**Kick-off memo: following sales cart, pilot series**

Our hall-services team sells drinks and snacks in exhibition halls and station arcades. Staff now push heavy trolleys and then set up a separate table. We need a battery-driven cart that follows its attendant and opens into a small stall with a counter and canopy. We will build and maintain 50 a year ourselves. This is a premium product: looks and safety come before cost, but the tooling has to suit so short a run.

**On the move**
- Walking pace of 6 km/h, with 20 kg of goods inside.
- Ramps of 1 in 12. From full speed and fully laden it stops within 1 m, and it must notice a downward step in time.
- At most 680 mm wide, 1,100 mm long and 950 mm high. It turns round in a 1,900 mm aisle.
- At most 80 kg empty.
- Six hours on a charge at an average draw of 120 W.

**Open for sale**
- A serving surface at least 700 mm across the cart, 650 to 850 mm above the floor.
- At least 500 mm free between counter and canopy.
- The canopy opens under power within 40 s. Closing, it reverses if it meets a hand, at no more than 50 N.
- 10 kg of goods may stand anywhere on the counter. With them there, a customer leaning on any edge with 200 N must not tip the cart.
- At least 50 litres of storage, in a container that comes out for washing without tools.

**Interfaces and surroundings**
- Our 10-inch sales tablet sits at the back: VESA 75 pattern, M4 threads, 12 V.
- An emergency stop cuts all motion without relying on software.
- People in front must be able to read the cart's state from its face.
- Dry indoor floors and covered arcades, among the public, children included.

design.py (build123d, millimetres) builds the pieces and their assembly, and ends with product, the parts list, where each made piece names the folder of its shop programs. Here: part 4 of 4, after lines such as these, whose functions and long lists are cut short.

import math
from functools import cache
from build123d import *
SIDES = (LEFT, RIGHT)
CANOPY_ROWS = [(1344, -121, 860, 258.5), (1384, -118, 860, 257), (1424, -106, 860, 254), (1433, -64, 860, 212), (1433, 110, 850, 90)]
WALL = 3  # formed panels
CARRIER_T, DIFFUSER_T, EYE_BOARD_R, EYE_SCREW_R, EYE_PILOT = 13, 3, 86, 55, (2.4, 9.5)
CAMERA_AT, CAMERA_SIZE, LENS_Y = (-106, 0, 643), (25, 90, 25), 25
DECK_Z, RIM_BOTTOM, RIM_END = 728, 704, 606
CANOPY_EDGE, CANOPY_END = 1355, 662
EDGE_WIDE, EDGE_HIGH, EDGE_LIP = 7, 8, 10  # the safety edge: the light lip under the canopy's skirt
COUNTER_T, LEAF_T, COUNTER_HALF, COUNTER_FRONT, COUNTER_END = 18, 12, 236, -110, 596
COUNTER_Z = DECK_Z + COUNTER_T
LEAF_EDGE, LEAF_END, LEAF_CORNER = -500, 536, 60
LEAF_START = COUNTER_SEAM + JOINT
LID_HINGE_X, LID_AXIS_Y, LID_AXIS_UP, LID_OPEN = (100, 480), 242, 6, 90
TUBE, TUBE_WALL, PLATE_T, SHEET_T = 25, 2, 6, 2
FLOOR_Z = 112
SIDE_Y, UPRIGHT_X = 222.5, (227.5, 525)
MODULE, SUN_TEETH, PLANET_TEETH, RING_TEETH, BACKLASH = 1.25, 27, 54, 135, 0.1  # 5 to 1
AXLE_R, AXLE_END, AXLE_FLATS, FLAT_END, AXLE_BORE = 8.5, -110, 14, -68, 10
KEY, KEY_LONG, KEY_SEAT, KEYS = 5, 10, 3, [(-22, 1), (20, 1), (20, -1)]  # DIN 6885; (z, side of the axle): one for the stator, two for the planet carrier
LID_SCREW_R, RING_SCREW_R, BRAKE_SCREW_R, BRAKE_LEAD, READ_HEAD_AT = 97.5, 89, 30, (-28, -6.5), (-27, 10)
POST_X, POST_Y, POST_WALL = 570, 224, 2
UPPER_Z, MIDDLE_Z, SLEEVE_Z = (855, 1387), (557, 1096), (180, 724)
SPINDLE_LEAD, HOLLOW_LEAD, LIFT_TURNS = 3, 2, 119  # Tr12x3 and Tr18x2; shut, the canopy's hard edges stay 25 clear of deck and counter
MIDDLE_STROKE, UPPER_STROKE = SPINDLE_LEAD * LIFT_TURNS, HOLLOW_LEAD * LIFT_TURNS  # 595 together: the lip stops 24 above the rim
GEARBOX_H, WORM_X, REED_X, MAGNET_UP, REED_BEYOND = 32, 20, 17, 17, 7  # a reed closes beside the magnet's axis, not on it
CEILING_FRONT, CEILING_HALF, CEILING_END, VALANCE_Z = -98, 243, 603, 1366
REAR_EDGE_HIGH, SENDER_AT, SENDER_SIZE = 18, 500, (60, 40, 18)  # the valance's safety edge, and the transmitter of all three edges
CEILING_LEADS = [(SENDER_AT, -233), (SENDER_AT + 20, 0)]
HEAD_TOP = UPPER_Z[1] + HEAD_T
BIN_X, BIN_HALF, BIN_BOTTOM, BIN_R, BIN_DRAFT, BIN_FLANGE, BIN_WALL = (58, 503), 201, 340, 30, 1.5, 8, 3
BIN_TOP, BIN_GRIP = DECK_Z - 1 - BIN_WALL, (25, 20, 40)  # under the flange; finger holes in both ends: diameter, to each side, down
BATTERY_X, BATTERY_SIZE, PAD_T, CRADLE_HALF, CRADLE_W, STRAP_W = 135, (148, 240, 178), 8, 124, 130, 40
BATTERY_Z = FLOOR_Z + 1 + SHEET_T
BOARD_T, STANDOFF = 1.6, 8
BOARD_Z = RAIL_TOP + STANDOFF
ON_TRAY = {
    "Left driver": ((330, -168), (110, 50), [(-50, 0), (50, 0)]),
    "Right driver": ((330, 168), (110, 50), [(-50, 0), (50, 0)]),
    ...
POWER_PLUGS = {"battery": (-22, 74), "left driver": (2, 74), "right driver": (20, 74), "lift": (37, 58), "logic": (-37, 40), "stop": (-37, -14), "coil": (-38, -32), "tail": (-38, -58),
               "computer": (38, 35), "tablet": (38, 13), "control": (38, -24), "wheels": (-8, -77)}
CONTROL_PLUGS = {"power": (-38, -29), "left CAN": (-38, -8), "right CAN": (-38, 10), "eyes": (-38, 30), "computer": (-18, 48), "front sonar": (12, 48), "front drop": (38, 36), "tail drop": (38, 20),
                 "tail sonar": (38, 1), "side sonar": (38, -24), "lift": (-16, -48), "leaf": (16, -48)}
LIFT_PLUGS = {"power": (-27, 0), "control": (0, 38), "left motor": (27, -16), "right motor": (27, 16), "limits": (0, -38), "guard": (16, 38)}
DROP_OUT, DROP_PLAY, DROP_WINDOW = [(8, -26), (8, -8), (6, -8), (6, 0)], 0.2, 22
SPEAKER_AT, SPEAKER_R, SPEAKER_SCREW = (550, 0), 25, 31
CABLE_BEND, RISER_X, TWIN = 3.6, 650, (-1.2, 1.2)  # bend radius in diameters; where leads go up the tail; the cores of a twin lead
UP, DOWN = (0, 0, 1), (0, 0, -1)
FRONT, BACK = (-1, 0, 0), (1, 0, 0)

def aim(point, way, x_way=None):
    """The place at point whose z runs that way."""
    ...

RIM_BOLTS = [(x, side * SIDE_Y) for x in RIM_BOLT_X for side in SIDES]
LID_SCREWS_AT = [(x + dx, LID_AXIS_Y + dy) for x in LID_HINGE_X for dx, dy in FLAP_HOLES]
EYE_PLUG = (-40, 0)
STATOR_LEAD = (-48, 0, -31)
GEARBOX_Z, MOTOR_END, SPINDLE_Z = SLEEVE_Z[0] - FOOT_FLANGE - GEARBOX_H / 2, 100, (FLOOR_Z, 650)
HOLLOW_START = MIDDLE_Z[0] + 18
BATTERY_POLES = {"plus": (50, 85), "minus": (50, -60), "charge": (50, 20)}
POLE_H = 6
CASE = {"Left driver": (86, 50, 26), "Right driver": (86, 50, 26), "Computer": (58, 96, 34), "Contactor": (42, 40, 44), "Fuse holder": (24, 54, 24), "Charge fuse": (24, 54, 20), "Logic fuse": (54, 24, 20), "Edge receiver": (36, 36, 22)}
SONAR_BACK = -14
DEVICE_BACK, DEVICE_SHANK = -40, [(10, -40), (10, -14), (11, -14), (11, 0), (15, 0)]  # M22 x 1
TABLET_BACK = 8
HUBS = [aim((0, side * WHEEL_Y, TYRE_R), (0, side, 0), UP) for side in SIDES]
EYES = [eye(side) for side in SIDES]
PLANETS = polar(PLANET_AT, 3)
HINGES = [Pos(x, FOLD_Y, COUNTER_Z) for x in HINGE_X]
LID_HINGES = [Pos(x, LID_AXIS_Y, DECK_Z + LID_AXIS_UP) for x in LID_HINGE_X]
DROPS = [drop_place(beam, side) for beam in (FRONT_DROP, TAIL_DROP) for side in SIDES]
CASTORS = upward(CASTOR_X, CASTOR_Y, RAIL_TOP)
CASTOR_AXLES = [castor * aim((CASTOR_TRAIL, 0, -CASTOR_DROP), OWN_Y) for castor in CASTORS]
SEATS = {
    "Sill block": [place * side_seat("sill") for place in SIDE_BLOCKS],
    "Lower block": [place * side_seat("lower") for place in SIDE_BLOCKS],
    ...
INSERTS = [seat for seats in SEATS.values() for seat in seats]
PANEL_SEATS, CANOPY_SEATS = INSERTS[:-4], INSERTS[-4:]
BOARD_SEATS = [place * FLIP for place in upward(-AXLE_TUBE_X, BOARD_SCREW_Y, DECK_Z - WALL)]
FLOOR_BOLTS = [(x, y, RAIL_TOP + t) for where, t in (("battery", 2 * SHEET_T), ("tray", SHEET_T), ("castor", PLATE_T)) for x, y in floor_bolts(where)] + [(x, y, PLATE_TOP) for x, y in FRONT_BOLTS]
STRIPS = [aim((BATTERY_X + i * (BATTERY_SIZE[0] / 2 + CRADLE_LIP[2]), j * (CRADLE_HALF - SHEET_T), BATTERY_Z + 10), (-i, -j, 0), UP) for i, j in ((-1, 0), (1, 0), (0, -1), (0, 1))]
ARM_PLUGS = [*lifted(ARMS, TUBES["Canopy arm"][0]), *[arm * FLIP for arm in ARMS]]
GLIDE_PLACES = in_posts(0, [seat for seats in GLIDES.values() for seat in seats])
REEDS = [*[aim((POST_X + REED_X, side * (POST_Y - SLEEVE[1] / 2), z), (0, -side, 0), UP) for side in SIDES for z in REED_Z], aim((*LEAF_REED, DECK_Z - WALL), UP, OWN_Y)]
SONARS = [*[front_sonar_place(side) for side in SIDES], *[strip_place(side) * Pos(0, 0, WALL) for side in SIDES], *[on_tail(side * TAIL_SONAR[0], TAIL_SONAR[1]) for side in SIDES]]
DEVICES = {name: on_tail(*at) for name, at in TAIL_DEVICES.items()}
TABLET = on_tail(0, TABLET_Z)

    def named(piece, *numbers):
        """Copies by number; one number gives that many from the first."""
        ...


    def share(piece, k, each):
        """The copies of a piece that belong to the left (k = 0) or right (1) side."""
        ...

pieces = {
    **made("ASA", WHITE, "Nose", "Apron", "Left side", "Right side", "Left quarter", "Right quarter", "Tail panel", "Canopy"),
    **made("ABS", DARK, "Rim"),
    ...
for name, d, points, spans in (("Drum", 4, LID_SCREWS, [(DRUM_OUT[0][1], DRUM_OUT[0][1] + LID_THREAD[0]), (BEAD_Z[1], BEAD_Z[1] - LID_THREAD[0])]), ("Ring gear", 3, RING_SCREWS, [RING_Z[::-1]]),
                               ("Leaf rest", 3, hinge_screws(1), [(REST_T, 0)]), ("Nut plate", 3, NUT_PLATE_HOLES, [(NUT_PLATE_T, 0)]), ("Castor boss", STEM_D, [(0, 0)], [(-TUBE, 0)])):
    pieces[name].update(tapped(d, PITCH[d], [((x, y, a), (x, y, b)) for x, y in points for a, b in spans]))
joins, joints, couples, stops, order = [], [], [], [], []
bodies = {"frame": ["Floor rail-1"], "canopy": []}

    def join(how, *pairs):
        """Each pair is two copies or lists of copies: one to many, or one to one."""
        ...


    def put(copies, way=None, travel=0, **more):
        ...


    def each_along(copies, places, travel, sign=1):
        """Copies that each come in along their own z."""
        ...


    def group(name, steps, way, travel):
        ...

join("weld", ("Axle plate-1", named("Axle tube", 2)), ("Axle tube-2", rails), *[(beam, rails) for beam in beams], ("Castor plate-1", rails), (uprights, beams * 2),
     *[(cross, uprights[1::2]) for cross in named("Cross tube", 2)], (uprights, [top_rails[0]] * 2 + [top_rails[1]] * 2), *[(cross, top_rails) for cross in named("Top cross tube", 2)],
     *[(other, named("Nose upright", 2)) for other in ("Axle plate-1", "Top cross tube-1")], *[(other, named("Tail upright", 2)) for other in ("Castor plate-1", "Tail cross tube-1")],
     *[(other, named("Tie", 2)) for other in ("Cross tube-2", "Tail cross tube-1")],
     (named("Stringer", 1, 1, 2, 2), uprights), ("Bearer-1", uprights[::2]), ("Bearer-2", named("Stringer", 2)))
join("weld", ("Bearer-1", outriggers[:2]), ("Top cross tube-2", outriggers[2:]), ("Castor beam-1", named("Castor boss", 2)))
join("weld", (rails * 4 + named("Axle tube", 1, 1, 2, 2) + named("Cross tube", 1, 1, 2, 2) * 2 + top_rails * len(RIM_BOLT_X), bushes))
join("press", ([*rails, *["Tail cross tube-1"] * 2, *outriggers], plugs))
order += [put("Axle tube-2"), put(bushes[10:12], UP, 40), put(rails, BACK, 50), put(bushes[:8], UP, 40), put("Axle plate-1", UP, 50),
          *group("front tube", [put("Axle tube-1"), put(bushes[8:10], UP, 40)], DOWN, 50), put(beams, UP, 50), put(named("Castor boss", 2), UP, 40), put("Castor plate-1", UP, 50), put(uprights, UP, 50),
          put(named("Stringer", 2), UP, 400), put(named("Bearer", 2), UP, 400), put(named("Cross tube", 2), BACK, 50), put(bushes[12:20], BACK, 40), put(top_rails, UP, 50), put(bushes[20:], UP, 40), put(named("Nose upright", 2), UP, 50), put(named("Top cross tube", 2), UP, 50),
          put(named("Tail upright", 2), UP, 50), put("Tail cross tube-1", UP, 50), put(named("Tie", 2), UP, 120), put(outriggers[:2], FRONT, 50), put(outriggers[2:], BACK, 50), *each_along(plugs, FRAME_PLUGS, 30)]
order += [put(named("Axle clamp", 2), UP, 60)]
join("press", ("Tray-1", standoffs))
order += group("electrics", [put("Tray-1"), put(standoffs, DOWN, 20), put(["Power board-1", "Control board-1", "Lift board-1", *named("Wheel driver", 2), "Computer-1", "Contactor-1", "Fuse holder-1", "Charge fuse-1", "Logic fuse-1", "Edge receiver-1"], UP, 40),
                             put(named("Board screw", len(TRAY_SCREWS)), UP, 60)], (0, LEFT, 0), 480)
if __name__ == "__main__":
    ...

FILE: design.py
    for k, (side, hand) in enumerate(zip(SIDES, ("left", "right"))):
        one, some = lambda piece: f"{piece}-{k + 1}", lambda piece, each: share(piece, k, each)
        out, inward, wheel, rotor = (0, side, 0), (0, -side, 0), f"{hand} wheel", f"{hand} rotor"

        # Hub drive: the rotor's sun turns three planets on fixed pins, and these turn the ring in the drum
        hub_in, hub_out, rotor_in, rotor_out = some("Hub bearing inner", 2), some("Hub bearing outer", 2), some("Rotor bearing inner", 2), some("Rotor bearing outer", 2)
        planets, pins, planet_in, planet_out = some("Planet", 3), some("Planet pin", 3), some("Planet bearing inner", 3), some("Planet bearing outer", 3)
        keys, long, magnets, discs = some("Key", len(KEYS)), some("Long spacer", 2), some("Cover magnet", 3), some("Strike", 3)
        bodies[wheel] = [*map(one, ("Drum", "Hub lid", "Ring gear", "Retaining ring", "Tyre", "Rim ring", "Wheel cover", "Lid seal", "Shaft seal", "Encoder ring")), *hub_out,
                         *some("Ring screw", 3), *some("Rim screw", 6), *some("Lid screw", 6), *magnets, *discs]
        bodies[rotor] = [*map(one, ("Sun shaft", "Rotor bell", "Magnet ring", "Brake hub")), *rotor_out]
        joints += [{"name": name, "type": "hinge", "on": "frame", "moves": name, "at": list(HUBS[k].position), "axis": [0, -1, 0]} for name in (wheel, rotor)]
        for n, (planet, outer, at) in enumerate(zip(planets, planet_out, PLANETS)):
            name = f"{hand} planet {n + 1}"
            bodies[name] = [planet, outer]
            joints.append({"name": name, "type": "hinge", "on": "frame", "moves": name, "at": list((HUBS[k] * Pos(*at, 10)).position), "axis": [0, -1, 0]})
            couples.append({"follows": name, "drive": wheel, "ratio": RING_TEETH / PLANET_TEETH, "between": [planet, one("Ring gear")]})
        couples.append({"follows": rotor, "drive": f"{hand} planet 1", "ratio": -PLANET_TEETH / SUN_TEETH, "between": [one("Sun shaft"), planets[0]]})
        # The pressed carrier holds the stack against the axle's collar. The outer bearing's standing ring slides on the axle, and the wave spring takes up the stack's tolerance
        join("press", (one("Axle"), [hub_in[0], *rotor_in]))  # these standing rings are a push fit on h6
        join("press", (one("Axle"), one("Planet carrier")), (one("Drum"), one("Tyre")))
        join("press", (hub_out, [one("Hub lid"), one("Drum")]), (one("Sun shaft"), rotor_out), (one("Planet carrier"), pins), (pins, planet_in), (planets, planet_out), (one("Hub lid"), one("Shaft seal")))
        join("glue", (one("Drum"), discs), (one("Wheel cover"), magnets), (one("Hub lid"), one("Encoder ring")),
             (one("Stator carrier"), [one("Stator"), one("Read head")]), (one("Rotor bell"), one("Magnet ring")), (one("Sun shaft"), [one("Rotor bell"), one("Brake hub")]))
        join("magnet", (magnets, discs))
        join("snap", (one("Drum"), one("Retaining ring")))
        order += [put(f"{hand.title()} liner-1", out, 100), put(some("Liner screw", 2), out, 80)]
        # The gears are greased, and each screw in a tapped hole gets threadlocker.
        # Freewheel: with the cover pulled off and the three ring screws out, the drum turns round its ring gear, and the robot is pushed with its brakes on.
        # The magnet ring is bonded into its bell before that goes over the stator
        order += group(f"{hand} hub", [
            put(one("Axle")), put(keys[0], UP, 20),
            *group(f"{hand} stator", [put(one("Stator carrier")), put([one("Stator"), one("Magnet ring")], out, 40), put([one("Brake"), one("Brake hub")], out, 40), put(some("Brake screw", 3), inward, 30), put(one("Read head"), inward, 20)], out, 80),
            put(one("Thin spacer"), out, 70),
            *group(f"{hand} sun", [put(one("Sun shaft")), put([rotor_in[1], rotor_out[1]], inward, 40), put(long[0], inward, 40), put([rotor_in[0], rotor_out[0]], inward, 40), put(one("Rotor bell"), inward, 40)], out, 80),
            put(long[1], out, 50), put(keys[1], UP, 80), put(keys[2], DOWN, 80),
            *group(f"{hand} planets", [put(one("Planet carrier")), put(pins, inward, 30),
                                       *[step for planet, a, b in zip(planets, planet_in, planet_out) for step in group(planet.lower(), [put(planet), put([a, b], inward, 20)], inward, 30)]], out, 60),
            put(one("Wave spring"), out, 30),
            *group(f"{hand} drum", [put(one("Drum")), put(one("Tyre"), out, 100), put(one("Rim ring"), out, 30), put(some("Rim screw", 6), out, 40), put(discs, out, 30),
                                    put([hub_in[1], hub_out[1]], inward, 90), put(one("Ring gear"), inward, 70), put(one("Retaining ring"), inward, 60), put(some("Ring screw", 3), out, 40)], out, 100),
            *group(f"{hand} lid", [put(one("Hub lid")), put([hub_in[0], hub_out[0]], out, 40), put(one("Shaft seal"), inward, 20), put(one("Encoder ring"), out, 20), put(one("Lid seal"), out, 20)], inward, 100),
            put(some("Lid screw", 6), inward, 40)], out, 160)
        order += [put(some("Clamp bolt", 4), DOWN, 80), *group(f"{hand} cover", [put(one("Wheel cover")), put(magnets, inward, 20)], out, 30)]

        # Post: the spindle lifts the middle stage and turns the hollow spindle, which lifts the upper stage
        sleeve, post, spindle, hollow = f"{hand.title()} sleeve-1", f"{hand} post", f"{hand} spindle", f"{hand} hollow spindle"
        glides, places = some("Glide", 16), GLIDE_PLACES[16 * k:16 * k + 16]
        upper_pins, middle_pins, reeds = some("Upper pin", 4), some("Middle pin", 2), some("Reed switch", 2)
        bodies[post] = [one("Middle stage"), one("Lower nut"), one("Post magnet"), one("Upper wiper"), *glides[4:12], *middle_pins]
        bodies[spindle] = [one("Spindle"), one("Lift output"), one("Spindle clip"), one("Spindle bearing inner")]
        bodies[hollow] = [one("Hollow spindle")]
        bodies["canopy"] += [one("Upper stage"), one("Upper nut"), one("Head plug"), *glides[:4], *upper_pins]
        axis = {"at": [POST_X, side * POST_Y, HOLLOW_START + 10], "axis": UP}
        joints += [{"name": post, "type": "slide", "on": "frame", "moves": post, **axis, "range": [-MIDDLE_STROKE, 0], "after": {"leaf": 180}},
                   {"name": spindle, "type": "hinge", "on": "frame", "moves": spindle, **axis}, {"name": hollow, "type": "hinge", "on": post, "moves": hollow, **axis}]
        stops += [{"joint": post, "at": 0, "between": [glides[11], one("Stop peg")]}, {"joint": post, "at": -MIDDLE_STROKE, "between": [one("Lower nut"), one("Post foot")]}]
        join("press", (one("Upper stage"), glides[:4] + upper_pins), (one("Middle stage"), glides[4:12] + middle_pins), (sleeve, [*glides[12:], one("Stop peg")]), (one("Upper nut"), upper_pins[:2]), (one("Head plug"), upper_pins[2:]),
             (one("Lower nut"), [*middle_pins, one("Post magnet")]), (one("Post foot"), one("Spindle bearing outer")), (one("Spindle"), one("Spindle bearing inner")))
        join("snap", (one("Spindle"), one("Spindle clip")))
        join("glue", (one("Middle stage"), one("Upper wiper")), (sleeve, [one("Lower wiper"), *reeds]))
        from_inside = lambda span: [put(copy, path=[[round(-3 * v, 3) for v in place.z_axis.direction], [0, 0, 160]]) for copy, place in zip(glides[span], places[span])]
        order += group(f"{hand} column", [
            put([one("Spindle"), one("Lower nut"), one("Hollow spindle"), one("Upper nut")]), put(one("Post magnet"), inward, 30),
            put(one("Upper stage"), UP, 80), put(one("Head plug"), UP, 50), put(upper_pins, inward, 40), *each_along(glides[:4], places[:4], 20, -1),
            *group(f"{hand} middle", [put(one("Middle stage")), *from_inside(slice(4, 8))], UP, 850), put(middle_pins, inward, 50), *each_along(glides[8:12], places[8:12], 20, -1), put(one("Upper wiper"), UP, 320),
            *group(f"{hand} sleeve", [put(sleeve), *from_inside(slice(12, 16)), put(reeds, inward, 60)], UP, 1250), put(one("Stop peg"), inward, 60), put(one("Lower wiper"), UP, 700),
            *group(f"{hand} foot", [put(one("Post foot")), put([one("Spindle bearing inner"), one("Spindle bearing outer")], UP, 20)], DOWN, 100), put(some("Foot screw", 2), inward, 60),
            put([one("Lift motor"), one("Lift output")], DOWN, 70), put(one("Spindle clip"), FRONT, 30), put(some("Gearbox screw", 4), DOWN, 60)], out, 160)
        order += [put(some("Post bolt", 4), FRONT, 60), put(some("Post nut", 4), BACK, 30)]

    joints.append({"name": "canopy", "type": "slide", "on": "left post", "moves": "canopy", "at": [POST_X, -POST_Y, MIDDLE_Z[1]], "axis": UP, "range": [-UPPER_STROKE, 0]})
    couples += [{"follows": a, "drive": b, "ratio": ratio, "between": pair, "unit": True} for a, b, ratio, pair in (
        ("left spindle", "left post", -360 / SPINDLE_LEAD, ["Spindle-1", "Lower nut-1"]), ("left hollow spindle", "left spindle", 1, ["Hollow spindle-1", "Spindle-1"]),
        ("canopy", "left hollow spindle", -HOLLOW_LEAD / 360, ["Upper nut-1", "Hollow spindle-1"]), ("right hollow spindle", "canopy", -360 / HOLLOW_LEAD, ["Hollow spindle-2", "Upper nut-2"]),
        ("right spindle", "right hollow spindle", 1, ["Spindle-2", "Hollow spindle-2"]), ("right post", "right spindle", -SPINDLE_LEAD / 360, ["Lower nut-2", "Spindle-2"]))]

    # Floor
    nuts = named("Floor nut", len(FLOOR_BOLTS))
    join("glue", ("Battery strap-1", "Battery pad-1"), ("Battery cradle-1", named("Battery strip", 4)), ("Top cross tube-2", "Reed switch-5"))
    order += group("floor", [put("Floor pan-1"), put("Speaker-1", UP, 30), put(named("Pan screw", 2), DOWN, 20), put(named("Pan nut", 2), UP, 30)], DOWN, 150)
    order += [put(named("Floor bolt", len(FLOOR_BOLTS)), DOWN, 150), put(nuts[2:6], UP, 620), put(nuts[8:], UP, 30),
              *[put(nut, path=[[0, 0, 40], [0, 2 * y, 0]]) for nut, (_, y, _) in zip(nuts[6:8], FLOOR_BOLTS[6:8])]]

    # Each castor is screwed up through the pan's notch, and a spanner draws its hexagon tight with 40 N m while the sills are still off
    for k, hand in enumerate(("left", "right")):
        base, fork, wheel = (f"Castor {part}-{k + 1}" for part in ("base", "fork", "wheel"))
        bodies.update({f"{hand} castor fork": [fork], f"{hand} castor wheel": [wheel]})
        joints += [{"name": f"{hand} castor swivel", "type": "hinge", "on": "frame", "moves": f"{hand} castor fork", "at": list((CASTORS[k] * Pos(0, 0, -19)).position), "axis": UP},
                   {"name": f"{hand} castor wheel", "type": "hinge", "on": f"{hand} castor fork", "moves": f"{hand} castor wheel", "at": list(CASTOR_AXLES[k].position), "axis": [0, -1, 0]}]
        order.append(put([base, fork, wheel], DOWN, 80))

    # Panels: each gets its blocks on the bench, in a jig that has the frame's holes, and is screwed to the frame from inside
    holders = [f"{name}-{n + 1 if name.endswith('block') and len(seats) > 1 else 1}" for name, seats in SEATS.items() for n in range(len(seats))]
    inserts = named("Insert", len(INSERTS))
    join("press", (holders, inserts))  # they are melted in
    mine = lambda blocks: [n for n, holder in enumerate(holders) if holder in blocks]

    def through_hatch(copy, seat):
        """A screw that comes in by the bin's opening, clear of the cross tubes."""
        moves = [seat.z_axis.direction * 48, Vector(BACK) * 30 * sum(way for x, way in zip(UPRIGHT_X, (1, -1)) if abs(seat.position.X - x) < 1)]
        at = seat.position + moves[0] + moves[1]
        moves += [Vector(0, 0, 450 - at.Z), Vector(sum(BIN_X) / 2 - at.X, -at.Y, 0), Vector(UP) * 400]
        return put(copy, path=[[round(c, 3) for c in move] for move in moves if move.length])

    def hang(cover, blocks, way, travel, *more):
        back = [-v for v in way]
        join("glue", (cover, blocks))
        steps = [put(cover), *more]
        for holder in blocks:
            steps += [put(holder, back, 150), *[step for n in mine([holder]) for step in each_along([inserts[n]], [INSERTS[n]], 15)]]
        screws = [through_hatch(f"Panel screw-{n + 1}", INSERTS[n]) for n in mine(blocks) if n < len(PANEL_SEATS)]
        return group(cover[:-2].lower(), steps, way, travel) + screws

    sonars, drops, masks = named("Sonar", 6), named("Drop sensor", 4), ["Left mask-1", "Right mask-1"]
    join("glue", ("Nose-1", masks), ("Window-1", masks), (masks, named("Eye ring", 2)), (masks, named("Pupil", 2)), ("Apron-1", "Front slot-1"), ("Front slot-1", sonars[:2]),
         (["Left quarter-1", "Right quarter-1"], named("Side slot", 2)), (named("Side slot", 2), sonars[2:4]), ("Tail panel-1", [*sonars[4:], "Tablet plate-1"]), (masks, drops[:2]), ("Lower tail batten-1", drops[2:]))
    join("press", ("Tablet plate-1", "Grommet-1"))
    # The apron goes on while the battery's place is still free for the driver
    order += hang("Apron-1", ["Apron batten-1"], FRONT, 150, put("Front slot-1", BACK, 100), *each_along(sonars[:2], SONARS[:2], 30, -1))
    order += [*group("cradle", [put("Battery cradle-1"), *each_along(named("Battery strip", 4), STRIPS, 20)], UP, 620), put("Battery-1", UP, 620),
              *group("strap", [put("Battery strap-1"), put("Battery pad-1", DOWN, 170)], UP, 620), put(nuts[:2], UP, 620)]
    order += [put("Rim-1", UP, 700), put("Rear board-1", UP, 30), put(named("Rear board screw", 2), DOWN, 50), put("Reed switch-5", UP, 30),
              put(named("Lid hinge base", 2) + named("Lid hinge flap", 2), UP, 30), put(named("Rim bolt", len(RIM_BOLTS)), UP, 50), put(named("Rim nut", len(RIM_BOLTS)), DOWN, 30)]
    order += hang("Cowl-1", ["Cowl batten-1"], UP, 150)
    for k, (side, hand) in enumerate(zip(SIDES, ("Left", "Right"))):
        order += hang(f"{hand} quarter-1", [*share("Sill block", k, 2), f"{hand} corner block-1"], (0, side, 0), 200, put(f"Side slot-{k + 1}", (0, -side, 0), 120), *each_along([sonars[2 + k]], [SONARS[2 + k]], 30, -1))
    devices = ["Stop button-1", "Isolator-1", "Charge socket-1", "Release button-1"]
    tail = hang("Tail panel-1", ["Lower tail batten-1", "Upper tail batten-1"], BACK, 150, *each_along(sonars[4:], SONARS[4:], 30, -1), *each_along(devices, DEVICES.values(), 60), *each_along(named("Ring nut", 4), DEVICES.values(), 60, -1),
                  *each_along(["Tablet plate-1"], [TABLET], 30, -1), *each_along(["Grommet-1", "Tablet-1"], [TABLET] * 2, 30), *each_along(named("Tablet screw", 4), [TABLET] * 4, 30, -1))
    tail[0]["steps"] += each_along(drops[2:], DROPS[2:], 50, -1)
    order += tail
    face = []
    for k, mask in enumerate(masks):
        normal = [round(v, 5) for v in EYES[k].z_axis.direction]
        face += group(mask[:-2].lower(), [put(mask), put([f"Eye ring-{k + 1}", f"Pupil-{k + 1}"], normal, 30), put(f"Eye board-{k + 1}", [-v for v in normal], 20), put(share("Eye screw", k, 3), [-v for v in normal], 20)], BACK, 220)
    nose = hang("Nose-1", ["Chin batten-1", "Brow batten-1"], FRONT, 250, *face, put("Window-1", FRONT, 80))
    nose[0]["steps"] += [*each_along(drops[:2], DROPS[:2], 25, -1), put("Camera-1", BACK, 200), put("Camera screw-1", UP, 60)]
    order += nose
    for k, (side, hand) in enumerate(zip(SIDES, ("Left", "Right"))):
        order += hang(f"{hand} side-1", share("Lower block", k, 2) + share("Upper block", k, 2), (0, side, 0), 100)

    # Bin, counter and leaf. With the leaf folded onto it, the counter swings up; the bin lifts out, which bares the battery and the boards.
    rest_screws, leaf_screws, counter_screws = named("Rest screw", 10), named("Leaf screw", 10), named("Counter screw", len(LID_SCREWS_AT))
    bodies["lid"] = ["Counter-1", "Leaf rest-1", *named("Fixed flap", 2), *named("Lid hinge flap", 2), *rest_screws, *counter_screws]
    bodies["leaf"] = ["Leaf-1", "Leaf magnet-1", *named("Moving flap", 2), *named("Nut plate", 2), *leaf_screws]
    bodies["bin"] = ["Bin-1"]
    joints[:0] = [{"name": "lid", "type": "hinge", "on": "frame", "moves": "lid", "at": list(LID_HINGES[0].position), "axis": FRONT, "range": [0, LID_OPEN], "after": {"leaf": 180}, "holds_by": ["Lid hinge base-1", "Lid hinge flap-1"]},
                  {"name": "leaf", "type": "hinge", "on": "lid", "moves": "leaf", "at": list(HINGES[0].position), "axis": FRONT, "range": [0, 180], "holds_by": ["Fixed flap-1", "Moving flap-1"]},
                  {"name": "bin", "type": "slide", "on": "frame", "moves": "bin", "at": [sum(BIN_X) / 2, 0, BIN_TOP], "axis": UP, "range": [0, DECK_Z - BIN_BOTTOM + 30], "after": {"leaf": 180, "lid": LID_OPEN}, "comes_out": True, "holds_by": "hand"}]
    stops += [{"joint": joint, "at": at, "between": pair} for joint, at, pair in (("leaf", 0, ["Leaf-1", "Leaf rest-1"]), ("leaf", 180, ["Leaf-1", "Counter-1"]), ("lid", 0, ["Counter-1", "Rim-1"]),
                                                                                ("lid", LID_OPEN, ["Counter-1", "Lid hinge base-1"]), ("bin", 0, ["Bin-1", "Bearer-1"]))]
    join("glue", ("Leaf-1", "Leaf magnet-1"))
    order += [put("Front board-1", UP, 40), *[through_hatch(copy, seat) for copy, seat in zip(named("Front board screw", 2), BOARD_SEATS)],
              put("Bin-1", UP, 420, aside=dict.fromkeys(named("Lid hinge flap", 2), [0, 30, 25]))]  # the hinges' flaps are swung up meanwhile
    order += group("counter", [put("Counter-1"), put(named("Fixed flap", 2) + named("Moving flap", 2), UP, 20), put("Leaf-1", DOWN, 30), put("Leaf magnet-1", DOWN, 20), put(named("Nut plate", 2), DOWN, 20),
                               put(leaf_screws, UP, 30), put("Leaf rest-1", DOWN, 30), put(rest_screws, UP, 30)], UP, 700)
    order += [put(counter_screws, UP, 30)]

    # Canopy
    arms, bars, battens = named("Canopy arm", 2), named("Canopy bar", 2), ["Front canopy batten-1", "Rear canopy batten-1"]
    bodies["canopy"] += ["Head plate-1", "Canopy-1", "Canopy lining-1", "Ceiling-1", "Safety edge-1", "Arch safety edge-1", "Rear safety edge-1", "Edge transmitter-1", *arms, *bars, *battens, *named("Arm plug", 4), *inserts[-4:], *named("Head screw", 4), *named("Canopy screw", 4), *named("Ceiling screw", 2)]
    join("glue", ("Canopy-1", ["Canopy lining-1", "Safety edge-1", "Arch safety edge-1"]), ("Ceiling-1", ["Rear safety edge-1", "Edge transmitter-1"]))
    join("press", (arms * 2, named("Arm plug", 4)))
    join("weld", *[(plate, arms) for plate in ("Head plate-1", *bars)])
    order += [*group("canopy frame", [put("Head plate-1"), put(arms, UP, 30), put(bars, DOWN, 30), *each_along(named("Arm plug", 4), ARM_PLUGS, 30)], UP, 60), put(named("Head screw", 4), UP, 40), *hang("Canopy-1", battens, UP, 120, put("Canopy lining-1", DOWN, 60), put("Safety edge-1", DOWN, 30), put("Arch safety edge-1", BACK, 30)),
              {"group": "ceiling", "steps": [put("Ceiling-1"), put("Rear safety edge-1", DOWN, 30), put("Edge transmitter-1", UP, 30)]}, put("@ceiling", path=[[0, 0, -80], [-800, 0, 0]]),
              put(named("Canopy screw", 4) + named("Ceiling screw", 2), DOWN, 60)]

    def cable(d, finish, *route, on="frame"):
        """A cable along straight runs, with a bend at each corner."""
        spots = [Vector(p) for p in route]
        runs = [(b - a).normalized() for a, b in zip(spots, spots[1:])]
        through = [(spots[0], runs[0])]
        for corner, u, v in zip(spots[1:], runs, runs[1:]):
            reach = CABLE_BEND * d * math.tan(math.radians(u.get_angle(v)) / 2)
            through += [(corner - u * reach, u), (corner + v * reach, v)]
        return {"d": d, "finish": finish, "through": [[on, [round(c, 2) for c in p], [round(c, 4) for c in way]] for p, way in [*through, (spots[-1], runs[-1])]]}

    def socket(unit, at, z, aside=0):
        """A lead that rises from a board or unit on the tray to the height of its run."""
        x, y = (a + b for a, b in zip(ON_TRAY[unit][0], at))
        return [(x + aside, y, BOARD_Z + (CASE[unit][2] if unit in CASE else BOARD_T)), (x + aside, y, z)]

    def behind(place, depth, x, aside=0):
        """A lead that leaves a device at its back, and runs on to x."""
        start, way = (place * Pos(0, aside, depth)).position, place.z_axis.direction
        return [start, start + way * (x - start.X) / way.X]

    def link(d, finish, z, start, end, *between):
        return cable(d, finish, *socket(*start, z), *[(x, y, z) for x, y in between], *socket(*end, z)[::-1])

    def riser(d, finish, lead, z, end, *between, aside=0):
        """From a device's lead straight up or down to the height of its run, and on to its socket."""
        x, y, high = lead[-1]
        drop = [(x, y, z)] if abs(high - z) > 0.1 else []
        return cable(d, finish, *lead, *drop, *[(x, y, z) for x, y in between], *socket(*end, z, aside)[::-1])

    def pole(name, x, aside=0):
        dx, y = BATTERY_POLES[name]
        z = BATTERY_Z + BATTERY_SIZE[2] + POLE_H / 2 + 0.5
        return [(BATTERY_X + dx + 8, y + aside, z), (x, y + aside, z)]

    RED, SHEATH, GREY = "#b02a20 plastic", "black rubber", "#8a8d90 plastic"
    power, control, lift = (lambda plug, board=board, plugs=plugs: (board, plugs[plug]) for board, plugs in (("Power board", POWER_PLUGS), ("Control board", CONTROL_PLUGS), ("Lift board", LIFT_PLUGS)))

    # Rails: 25.6 V from the battery through a 40 A fuse and the isolator (6 mm2). The contactor switches the 25.6 V drive rail, 37 A peak, clamped by a TVS diode: two wheel drivers
    #   (16 A each at peak torque and full speed, 2.5 mm2) and the lift board (5 A). Ahead of it, through a 5 A fuse at the contactor's stud (1.5 mm2), the power board makes
    #   12 V for computer, camera and speaker (1.7 A of 3), 12 V for tablet and eyes (1.3 A of 3) and 5 V for control board and sensors (0.7 A of 3), and feeds the stop loop (0.8 A).
    # Charge: 29.2 V 10 A from the socket through a 15 A fuse and a blocking diode to the battery's charge port (1.5 mm2). The charger's plug bridges the inhibit contacts,
    #   which hold contactor and brakes off by the gates of their MOSFETs.
    # Stop: both contacts of the button lie in series with the contactor's coil, both brake coils and the drivers' safe torque off inputs, so it cuts all three without software.
    #   The control board reads the loop and the drive rail, and so finds a welded contactor. While the release button is held, the brakes alone are fed past the loop.
    # Wheel motors and encoders: their wheel driver (CAN from the control board); brakes: the power board. Three cables run through each hollow axle;
    #   the phases are 2.5 mm2 PTFE, good for 25 A, and carry 10.4 A rated and 26 A peak.
    # Lift motors with Hall sensors, and two limit reeds a post: the lift board's H-bridges (2.5 A up, 0.6 A down) and inputs.
    # Safety edges: the transmitter in the canopy, and by radio the receiver. Its contact opens at 20 N on an edge, which blocks both bridges' down inputs, and the lift reverses.
    #   Should that fail, the current limit leaves 170 N and the canopy's weight of 65 N. Without power the posts are wound up from below, 5 mm a turn.
    # Eyes: the control board's MOSFETs. Sonars, four drop sensors and the leaf's reed: its inputs. The reed is closed only with leaf and lid within 4 degrees of shut,
    #   and without it the robot neither lowers its canopy nor travels. Camera and speaker: the computer. Tablet: the power board, and Wi-Fi.
    # The leads end in plugs, and are bundled and tied to the frame's tubes; each is drawn by itself, on a direct way
    cables = [
        cable(6, RED, *pole("plus", ON_TRAY["Fuse holder"][0][0]), socket("Fuse holder", (0, 15), 0)[0]),
        riser(6, RED, behind(DEVICES["isolator"], DEVICE_BACK, RISER_X, 4), 203, ("Fuse holder", (0, -15)), (RISER_X - 70, 55)),
        riser(6, RED, behind(DEVICES["isolator"], DEVICE_BACK, RISER_X - 10, -4), 216, ("Contactor", (12, 0)), (RISER_X - 70, 90)),
        riser(6, RED, socket("Contactor", (-12, 10), 226), 226, power("battery"), aside=3.6),
        link(6, RED, 216, ("Contactor", (14, 12)), ("Logic fuse", (-18, 4))),
        link(3, RED, 236, ("Logic fuse", (18, 0)), power("logic")),
        riser(6, SHEATH, pole("minus", 250), 230, power("battery"), aside=-3.6),
        riser(3, RED, behind(DEVICES["charge"], DEVICE_BACK, RISER_X, 2), 222, ("Charge fuse", (0, -15)), (RISER_X - 70, -85)),
        riser(3, RED, pole("charge", ON_TRAY["Charge fuse"][0][0], -2), 260, ("Charge fuse", (0, 15))),
        cable(3, SHEATH, *behind(DEVICES["charge"], DEVICE_BACK, RISER_X + 40, -2), (RISER_X - 40, 22, pole("charge", 0)[0][2]), *pole("charge", 260, 2)[::-1]),
        riser(2.5, GREY, behind(DEVICES["charge"] * Pos(-5, 0), DEVICE_BACK, RISER_X + 20), 214, power("tail"), (RISER_X - 70, -40), aside=1.5),
        riser(3, SHEATH, behind(DEVICES["release"], DEVICE_BACK, RISER_X - 20), 205, power("tail"), (RISER_X - 70, -48), aside=-1.5),
        link(3, GREY, 200, ("Edge receiver", (0, -8)), lift("guard")),
        cable(2, SHEATH, (SENDER_AT, -251.2, CANOPY_EDGE + EDGE_LIP - 2), (SENDER_AT, -227, UPPER_Z[1] + 6), (SENDER_AT, -SENDER_SIZE[1] / 2, UPPER_Z[1] + 6), on="canopy"),
        cable(2, SHEATH, (CANOPY_END - EDGE_WIDE, 0, CANOPY_ROWS[-1][0] - WALL - 4), (SENDER_AT + 20, 0, HEAD_TOP + 22), (SENDER_AT + 20, 0, UPPER_Z[1] + SENDER_SIZE[2]), on="canopy"),
        cable(2, SHEATH, (CEILING_END - SHEET_T - 2, 0, VALANCE_Z + 8), (*CEILING_LEADS[1], VALANCE_Z + 8), (*CEILING_LEADS[1], UPPER_Z[1]), on="canopy"),
        riser(4, SHEATH, behind(DEVICES["stop"], DEVICE_BACK, RISER_X), 210, power("stop"), (RISER_X - 70, -20)),
        link(3, SHEATH, 244, power("coil"), ("Contactor", (-14, -12))),
        link(7, SHEATH, 204, power("left driver"), ("Left driver", (3, 14))),
        link(7, SHEATH, 252, power("right driver"), ("Right driver", (35, -14))),
        link(5, SHEATH, 182, power("lift"), lift("power")),
        link(4, SHEATH, 197, power("computer"), ("Computer", (-20, -38))),
        link(3, SHEATH, 172, power("control"), control("power")),
        link(3, GREY, 192, control("left CAN"), ("Left driver", (35, 14))),
        link(3, GREY, 262, control("right CAN"), ("Right driver", (35, 10))),
        link(3, GREY, 176, control("lift"), lift("control")),
        link(3, GREY, 195, control("computer"), ("Computer", (-6, -38))),
        riser(4, SHEATH, behind(Pos(*CAMERA_AT) * aim((0, 0, 0), FRONT), -CAMERA_SIZE[0] / 2, 35), 290, ("Computer", (-20, 20)), (35, 150)),
        riser(5, SHEATH, behind(TABLET, TABLET_BACK, RISER_X + 15), 209, power("tablet"), (RISER_X - 60, 20)),
        *[riser(1.6, GREY, [(SPEAKER_AT[0] + core, SPEAKER_AT[1], FLOOR_Z + 19)], 198 + core, ("Computer", (8, -38)), aside=-core) for core in TWIN],
        *[riser(1.6, GREY, [(REEDS[4] * Pos(4 * core, y, 1.4)).position for y in (-7, -20)], 212 + core, control("leaf"), aside=-core) for core in TWIN],
    ]
    for k, (side, hand) in enumerate(zip(SIDES, ("left", "right"))):
        driver, hub = f"{hand.title()} driver", lambda *points: [(HUBS[k] * Pos(*p)).position for p in points]
        nose, flank, tail = behind(SONARS[k], SONAR_BACK, 10 + 6 * k), SONARS[2 + k] * Pos(0, 0, SONAR_BACK), behind(SONARS[4 + k], SONAR_BACK, RISER_X + 40)
        cables += [
            riser(6, SHEATH, hub(STATOR_LEAD, (1.8, 0, STATOR_LEAD[2]), (1.8, 0, AXLE_END - 26)), 215, (driver, (-32, 0)), (0, side * 168)),
            riser(2.5, GREY, hub((READ_HEAD_AT[0] + 7, 5, -34), (-2.6, 1.8, -34), (-2.6, 1.8, AXLE_END - 32)), 224, (driver, (-18, side * 8)), (0, side * 176)),
            riser(2.5, GREY, hub((*BRAKE_LEAD, -17), (*BRAKE_LEAD, -34), (-2.6, -1.8, -34), (-2.6, -1.8, AXLE_END - 32)), 232, power("wheels"), (0, side * 176), (290, side * 176), aside=side * 4.5),
            riser(2.5, GREY, socket(driver, (-6, side * 8), 240), 240, power("wheels"), aside=side * 1.5),
            riser(4, GREY, behind(EYES[k] * Pos(*EYE_PLUG), -CARRIER_T - BOARD_T, 22 + 6 * k), 278 + 5 * k, control("eyes"), (22 + 6 * k, 142), (260, 142), aside=side * 2),
            riser(2.5, GREY, nose, 268 + 4 * k, control("front sonar"), (10 + 6 * k, 136), (260, 136), aside=side * 3),
            riser(2.5, GREY, [*behind(DROPS[k], DROP_OUT[0][1], -95), (38 + 4 * k, side * 16, 497)], 240 + 4 * k, control("front drop"), (38 + 4 * k, 131), (260, 131), aside=side * 1.5),
            riser(2.5, GREY, behind(DROPS[2 + k], DROP_OUT[0][1], RISER_X + 45), 192, control("tail drop"), aside=side * 1.5),
            riser(2.5, GREY, [flank.position, (flank * Pos(0, 0, -40)).position], round(flank.position.Z) + 40 + 8 * k, control("side sonar"), aside=side * 1.5),
            cable(2.5, GREY, *tail, (RISER_X - 40, side * 8, 186), *socket(*control("tail sonar"), 186, side * 1.5)[::-1]),
            riser(5, SHEATH, [(POST_X + WORM_X, side * (POST_Y - MOTOR_END - dy), GEARBOX_Z) for dy in (0, 26)], 196, lift(f"{hand} motor"), (POST_X - 10, -98)),
            *[riser(1.6, GREY, [(reed * Pos(0, side * core, z)).position for z in (6, 34 + 4 * n)], 180 + 4 * n + 8 * k + core, lift("limits"), (POST_X - 10, -150), aside=5 * (2 * k + n) - 7.5 + core)
              for n, reed in enumerate(REEDS[2 * k:2 * k + 2]) for core in TWIN],
        ]

    product = {
        "name": "RoboCas following cart with canopy and counter",
        "yearly": 50,
        "pieces": pieces, "bodies": bodies, "joins": joins, "joints": joints, "couples": couples, "stops": stops, "order": order, "cables": cables,
        "rolls": {"along": FRONT, "wheels": [["left wheel", "Tyre-1"], ["right wheel", "Tyre-2"], ["left castor wheel", "Castor wheel-1"], ["right castor wheel", "Castor wheel-2"]]},
        "drives": [*[{"joint": f"{hand} wheel", "by": [f"Stator-{k}", f"Magnet ring-{k}"], "rated": 10, "peak": 25, "speed": 636, "brake": True} for k, hand in ((1, "left"), (2, "right"))],
                   {"joint": "left post", "by": ["Lift motor-1", "Lift output-1"], "rated": 330, "peak": 600, "speed": 12, "brake": True},  # 200 N and 20 mm/s at the canopy
                   {"joint": "right spindle", "by": ["Lift motor-2", "Lift output-2"], "rated": 0.9, "peak": 1.6, "speed": 1440, "brake": True}],  # the posts have no brakes: their threads lock themselves
        "tools": [{"on": "Bin-1", "at": [sum(BIN_X) / 2, 0, BIN_BOTTOM + BIN_WALL], "payload_kg": 20}, {"on": "Leaf-1", "at": [(LEAF_START + LEAF_END) / 2, (LEAF_EDGE - COUNTER_HALF) / 2, COUNTER_Z], "payload_kg": 10}],
        "carries": [{"on": ["Bin-1"], "newtons": 200}, {"on": ["Leaf-1"], "newtons": 100}],
        "show": [{"move": {"leaf": 180}, "seconds": 0.7}, {"move": {"lid": LID_OPEN}, "seconds": 0.6}, {"move": {"lid": 0}, "seconds": 0.6}, {"move": {"left post": -MIDDLE_STROKE}, "seconds": 1.1},
                 {"light": True, "move": {"roll": 940}, "seconds": 1.6}, {"move": {"left post": 0}, "seconds": 1.1}, {"move": {"leaf": 0}, "seconds": 0.7}],
        "spec": {"grams": 63000, "volts": 25.6, "watts": 120, "run_hours": 6, "mates": [["Tablet plate-1", "VESA 75"]]},
    }
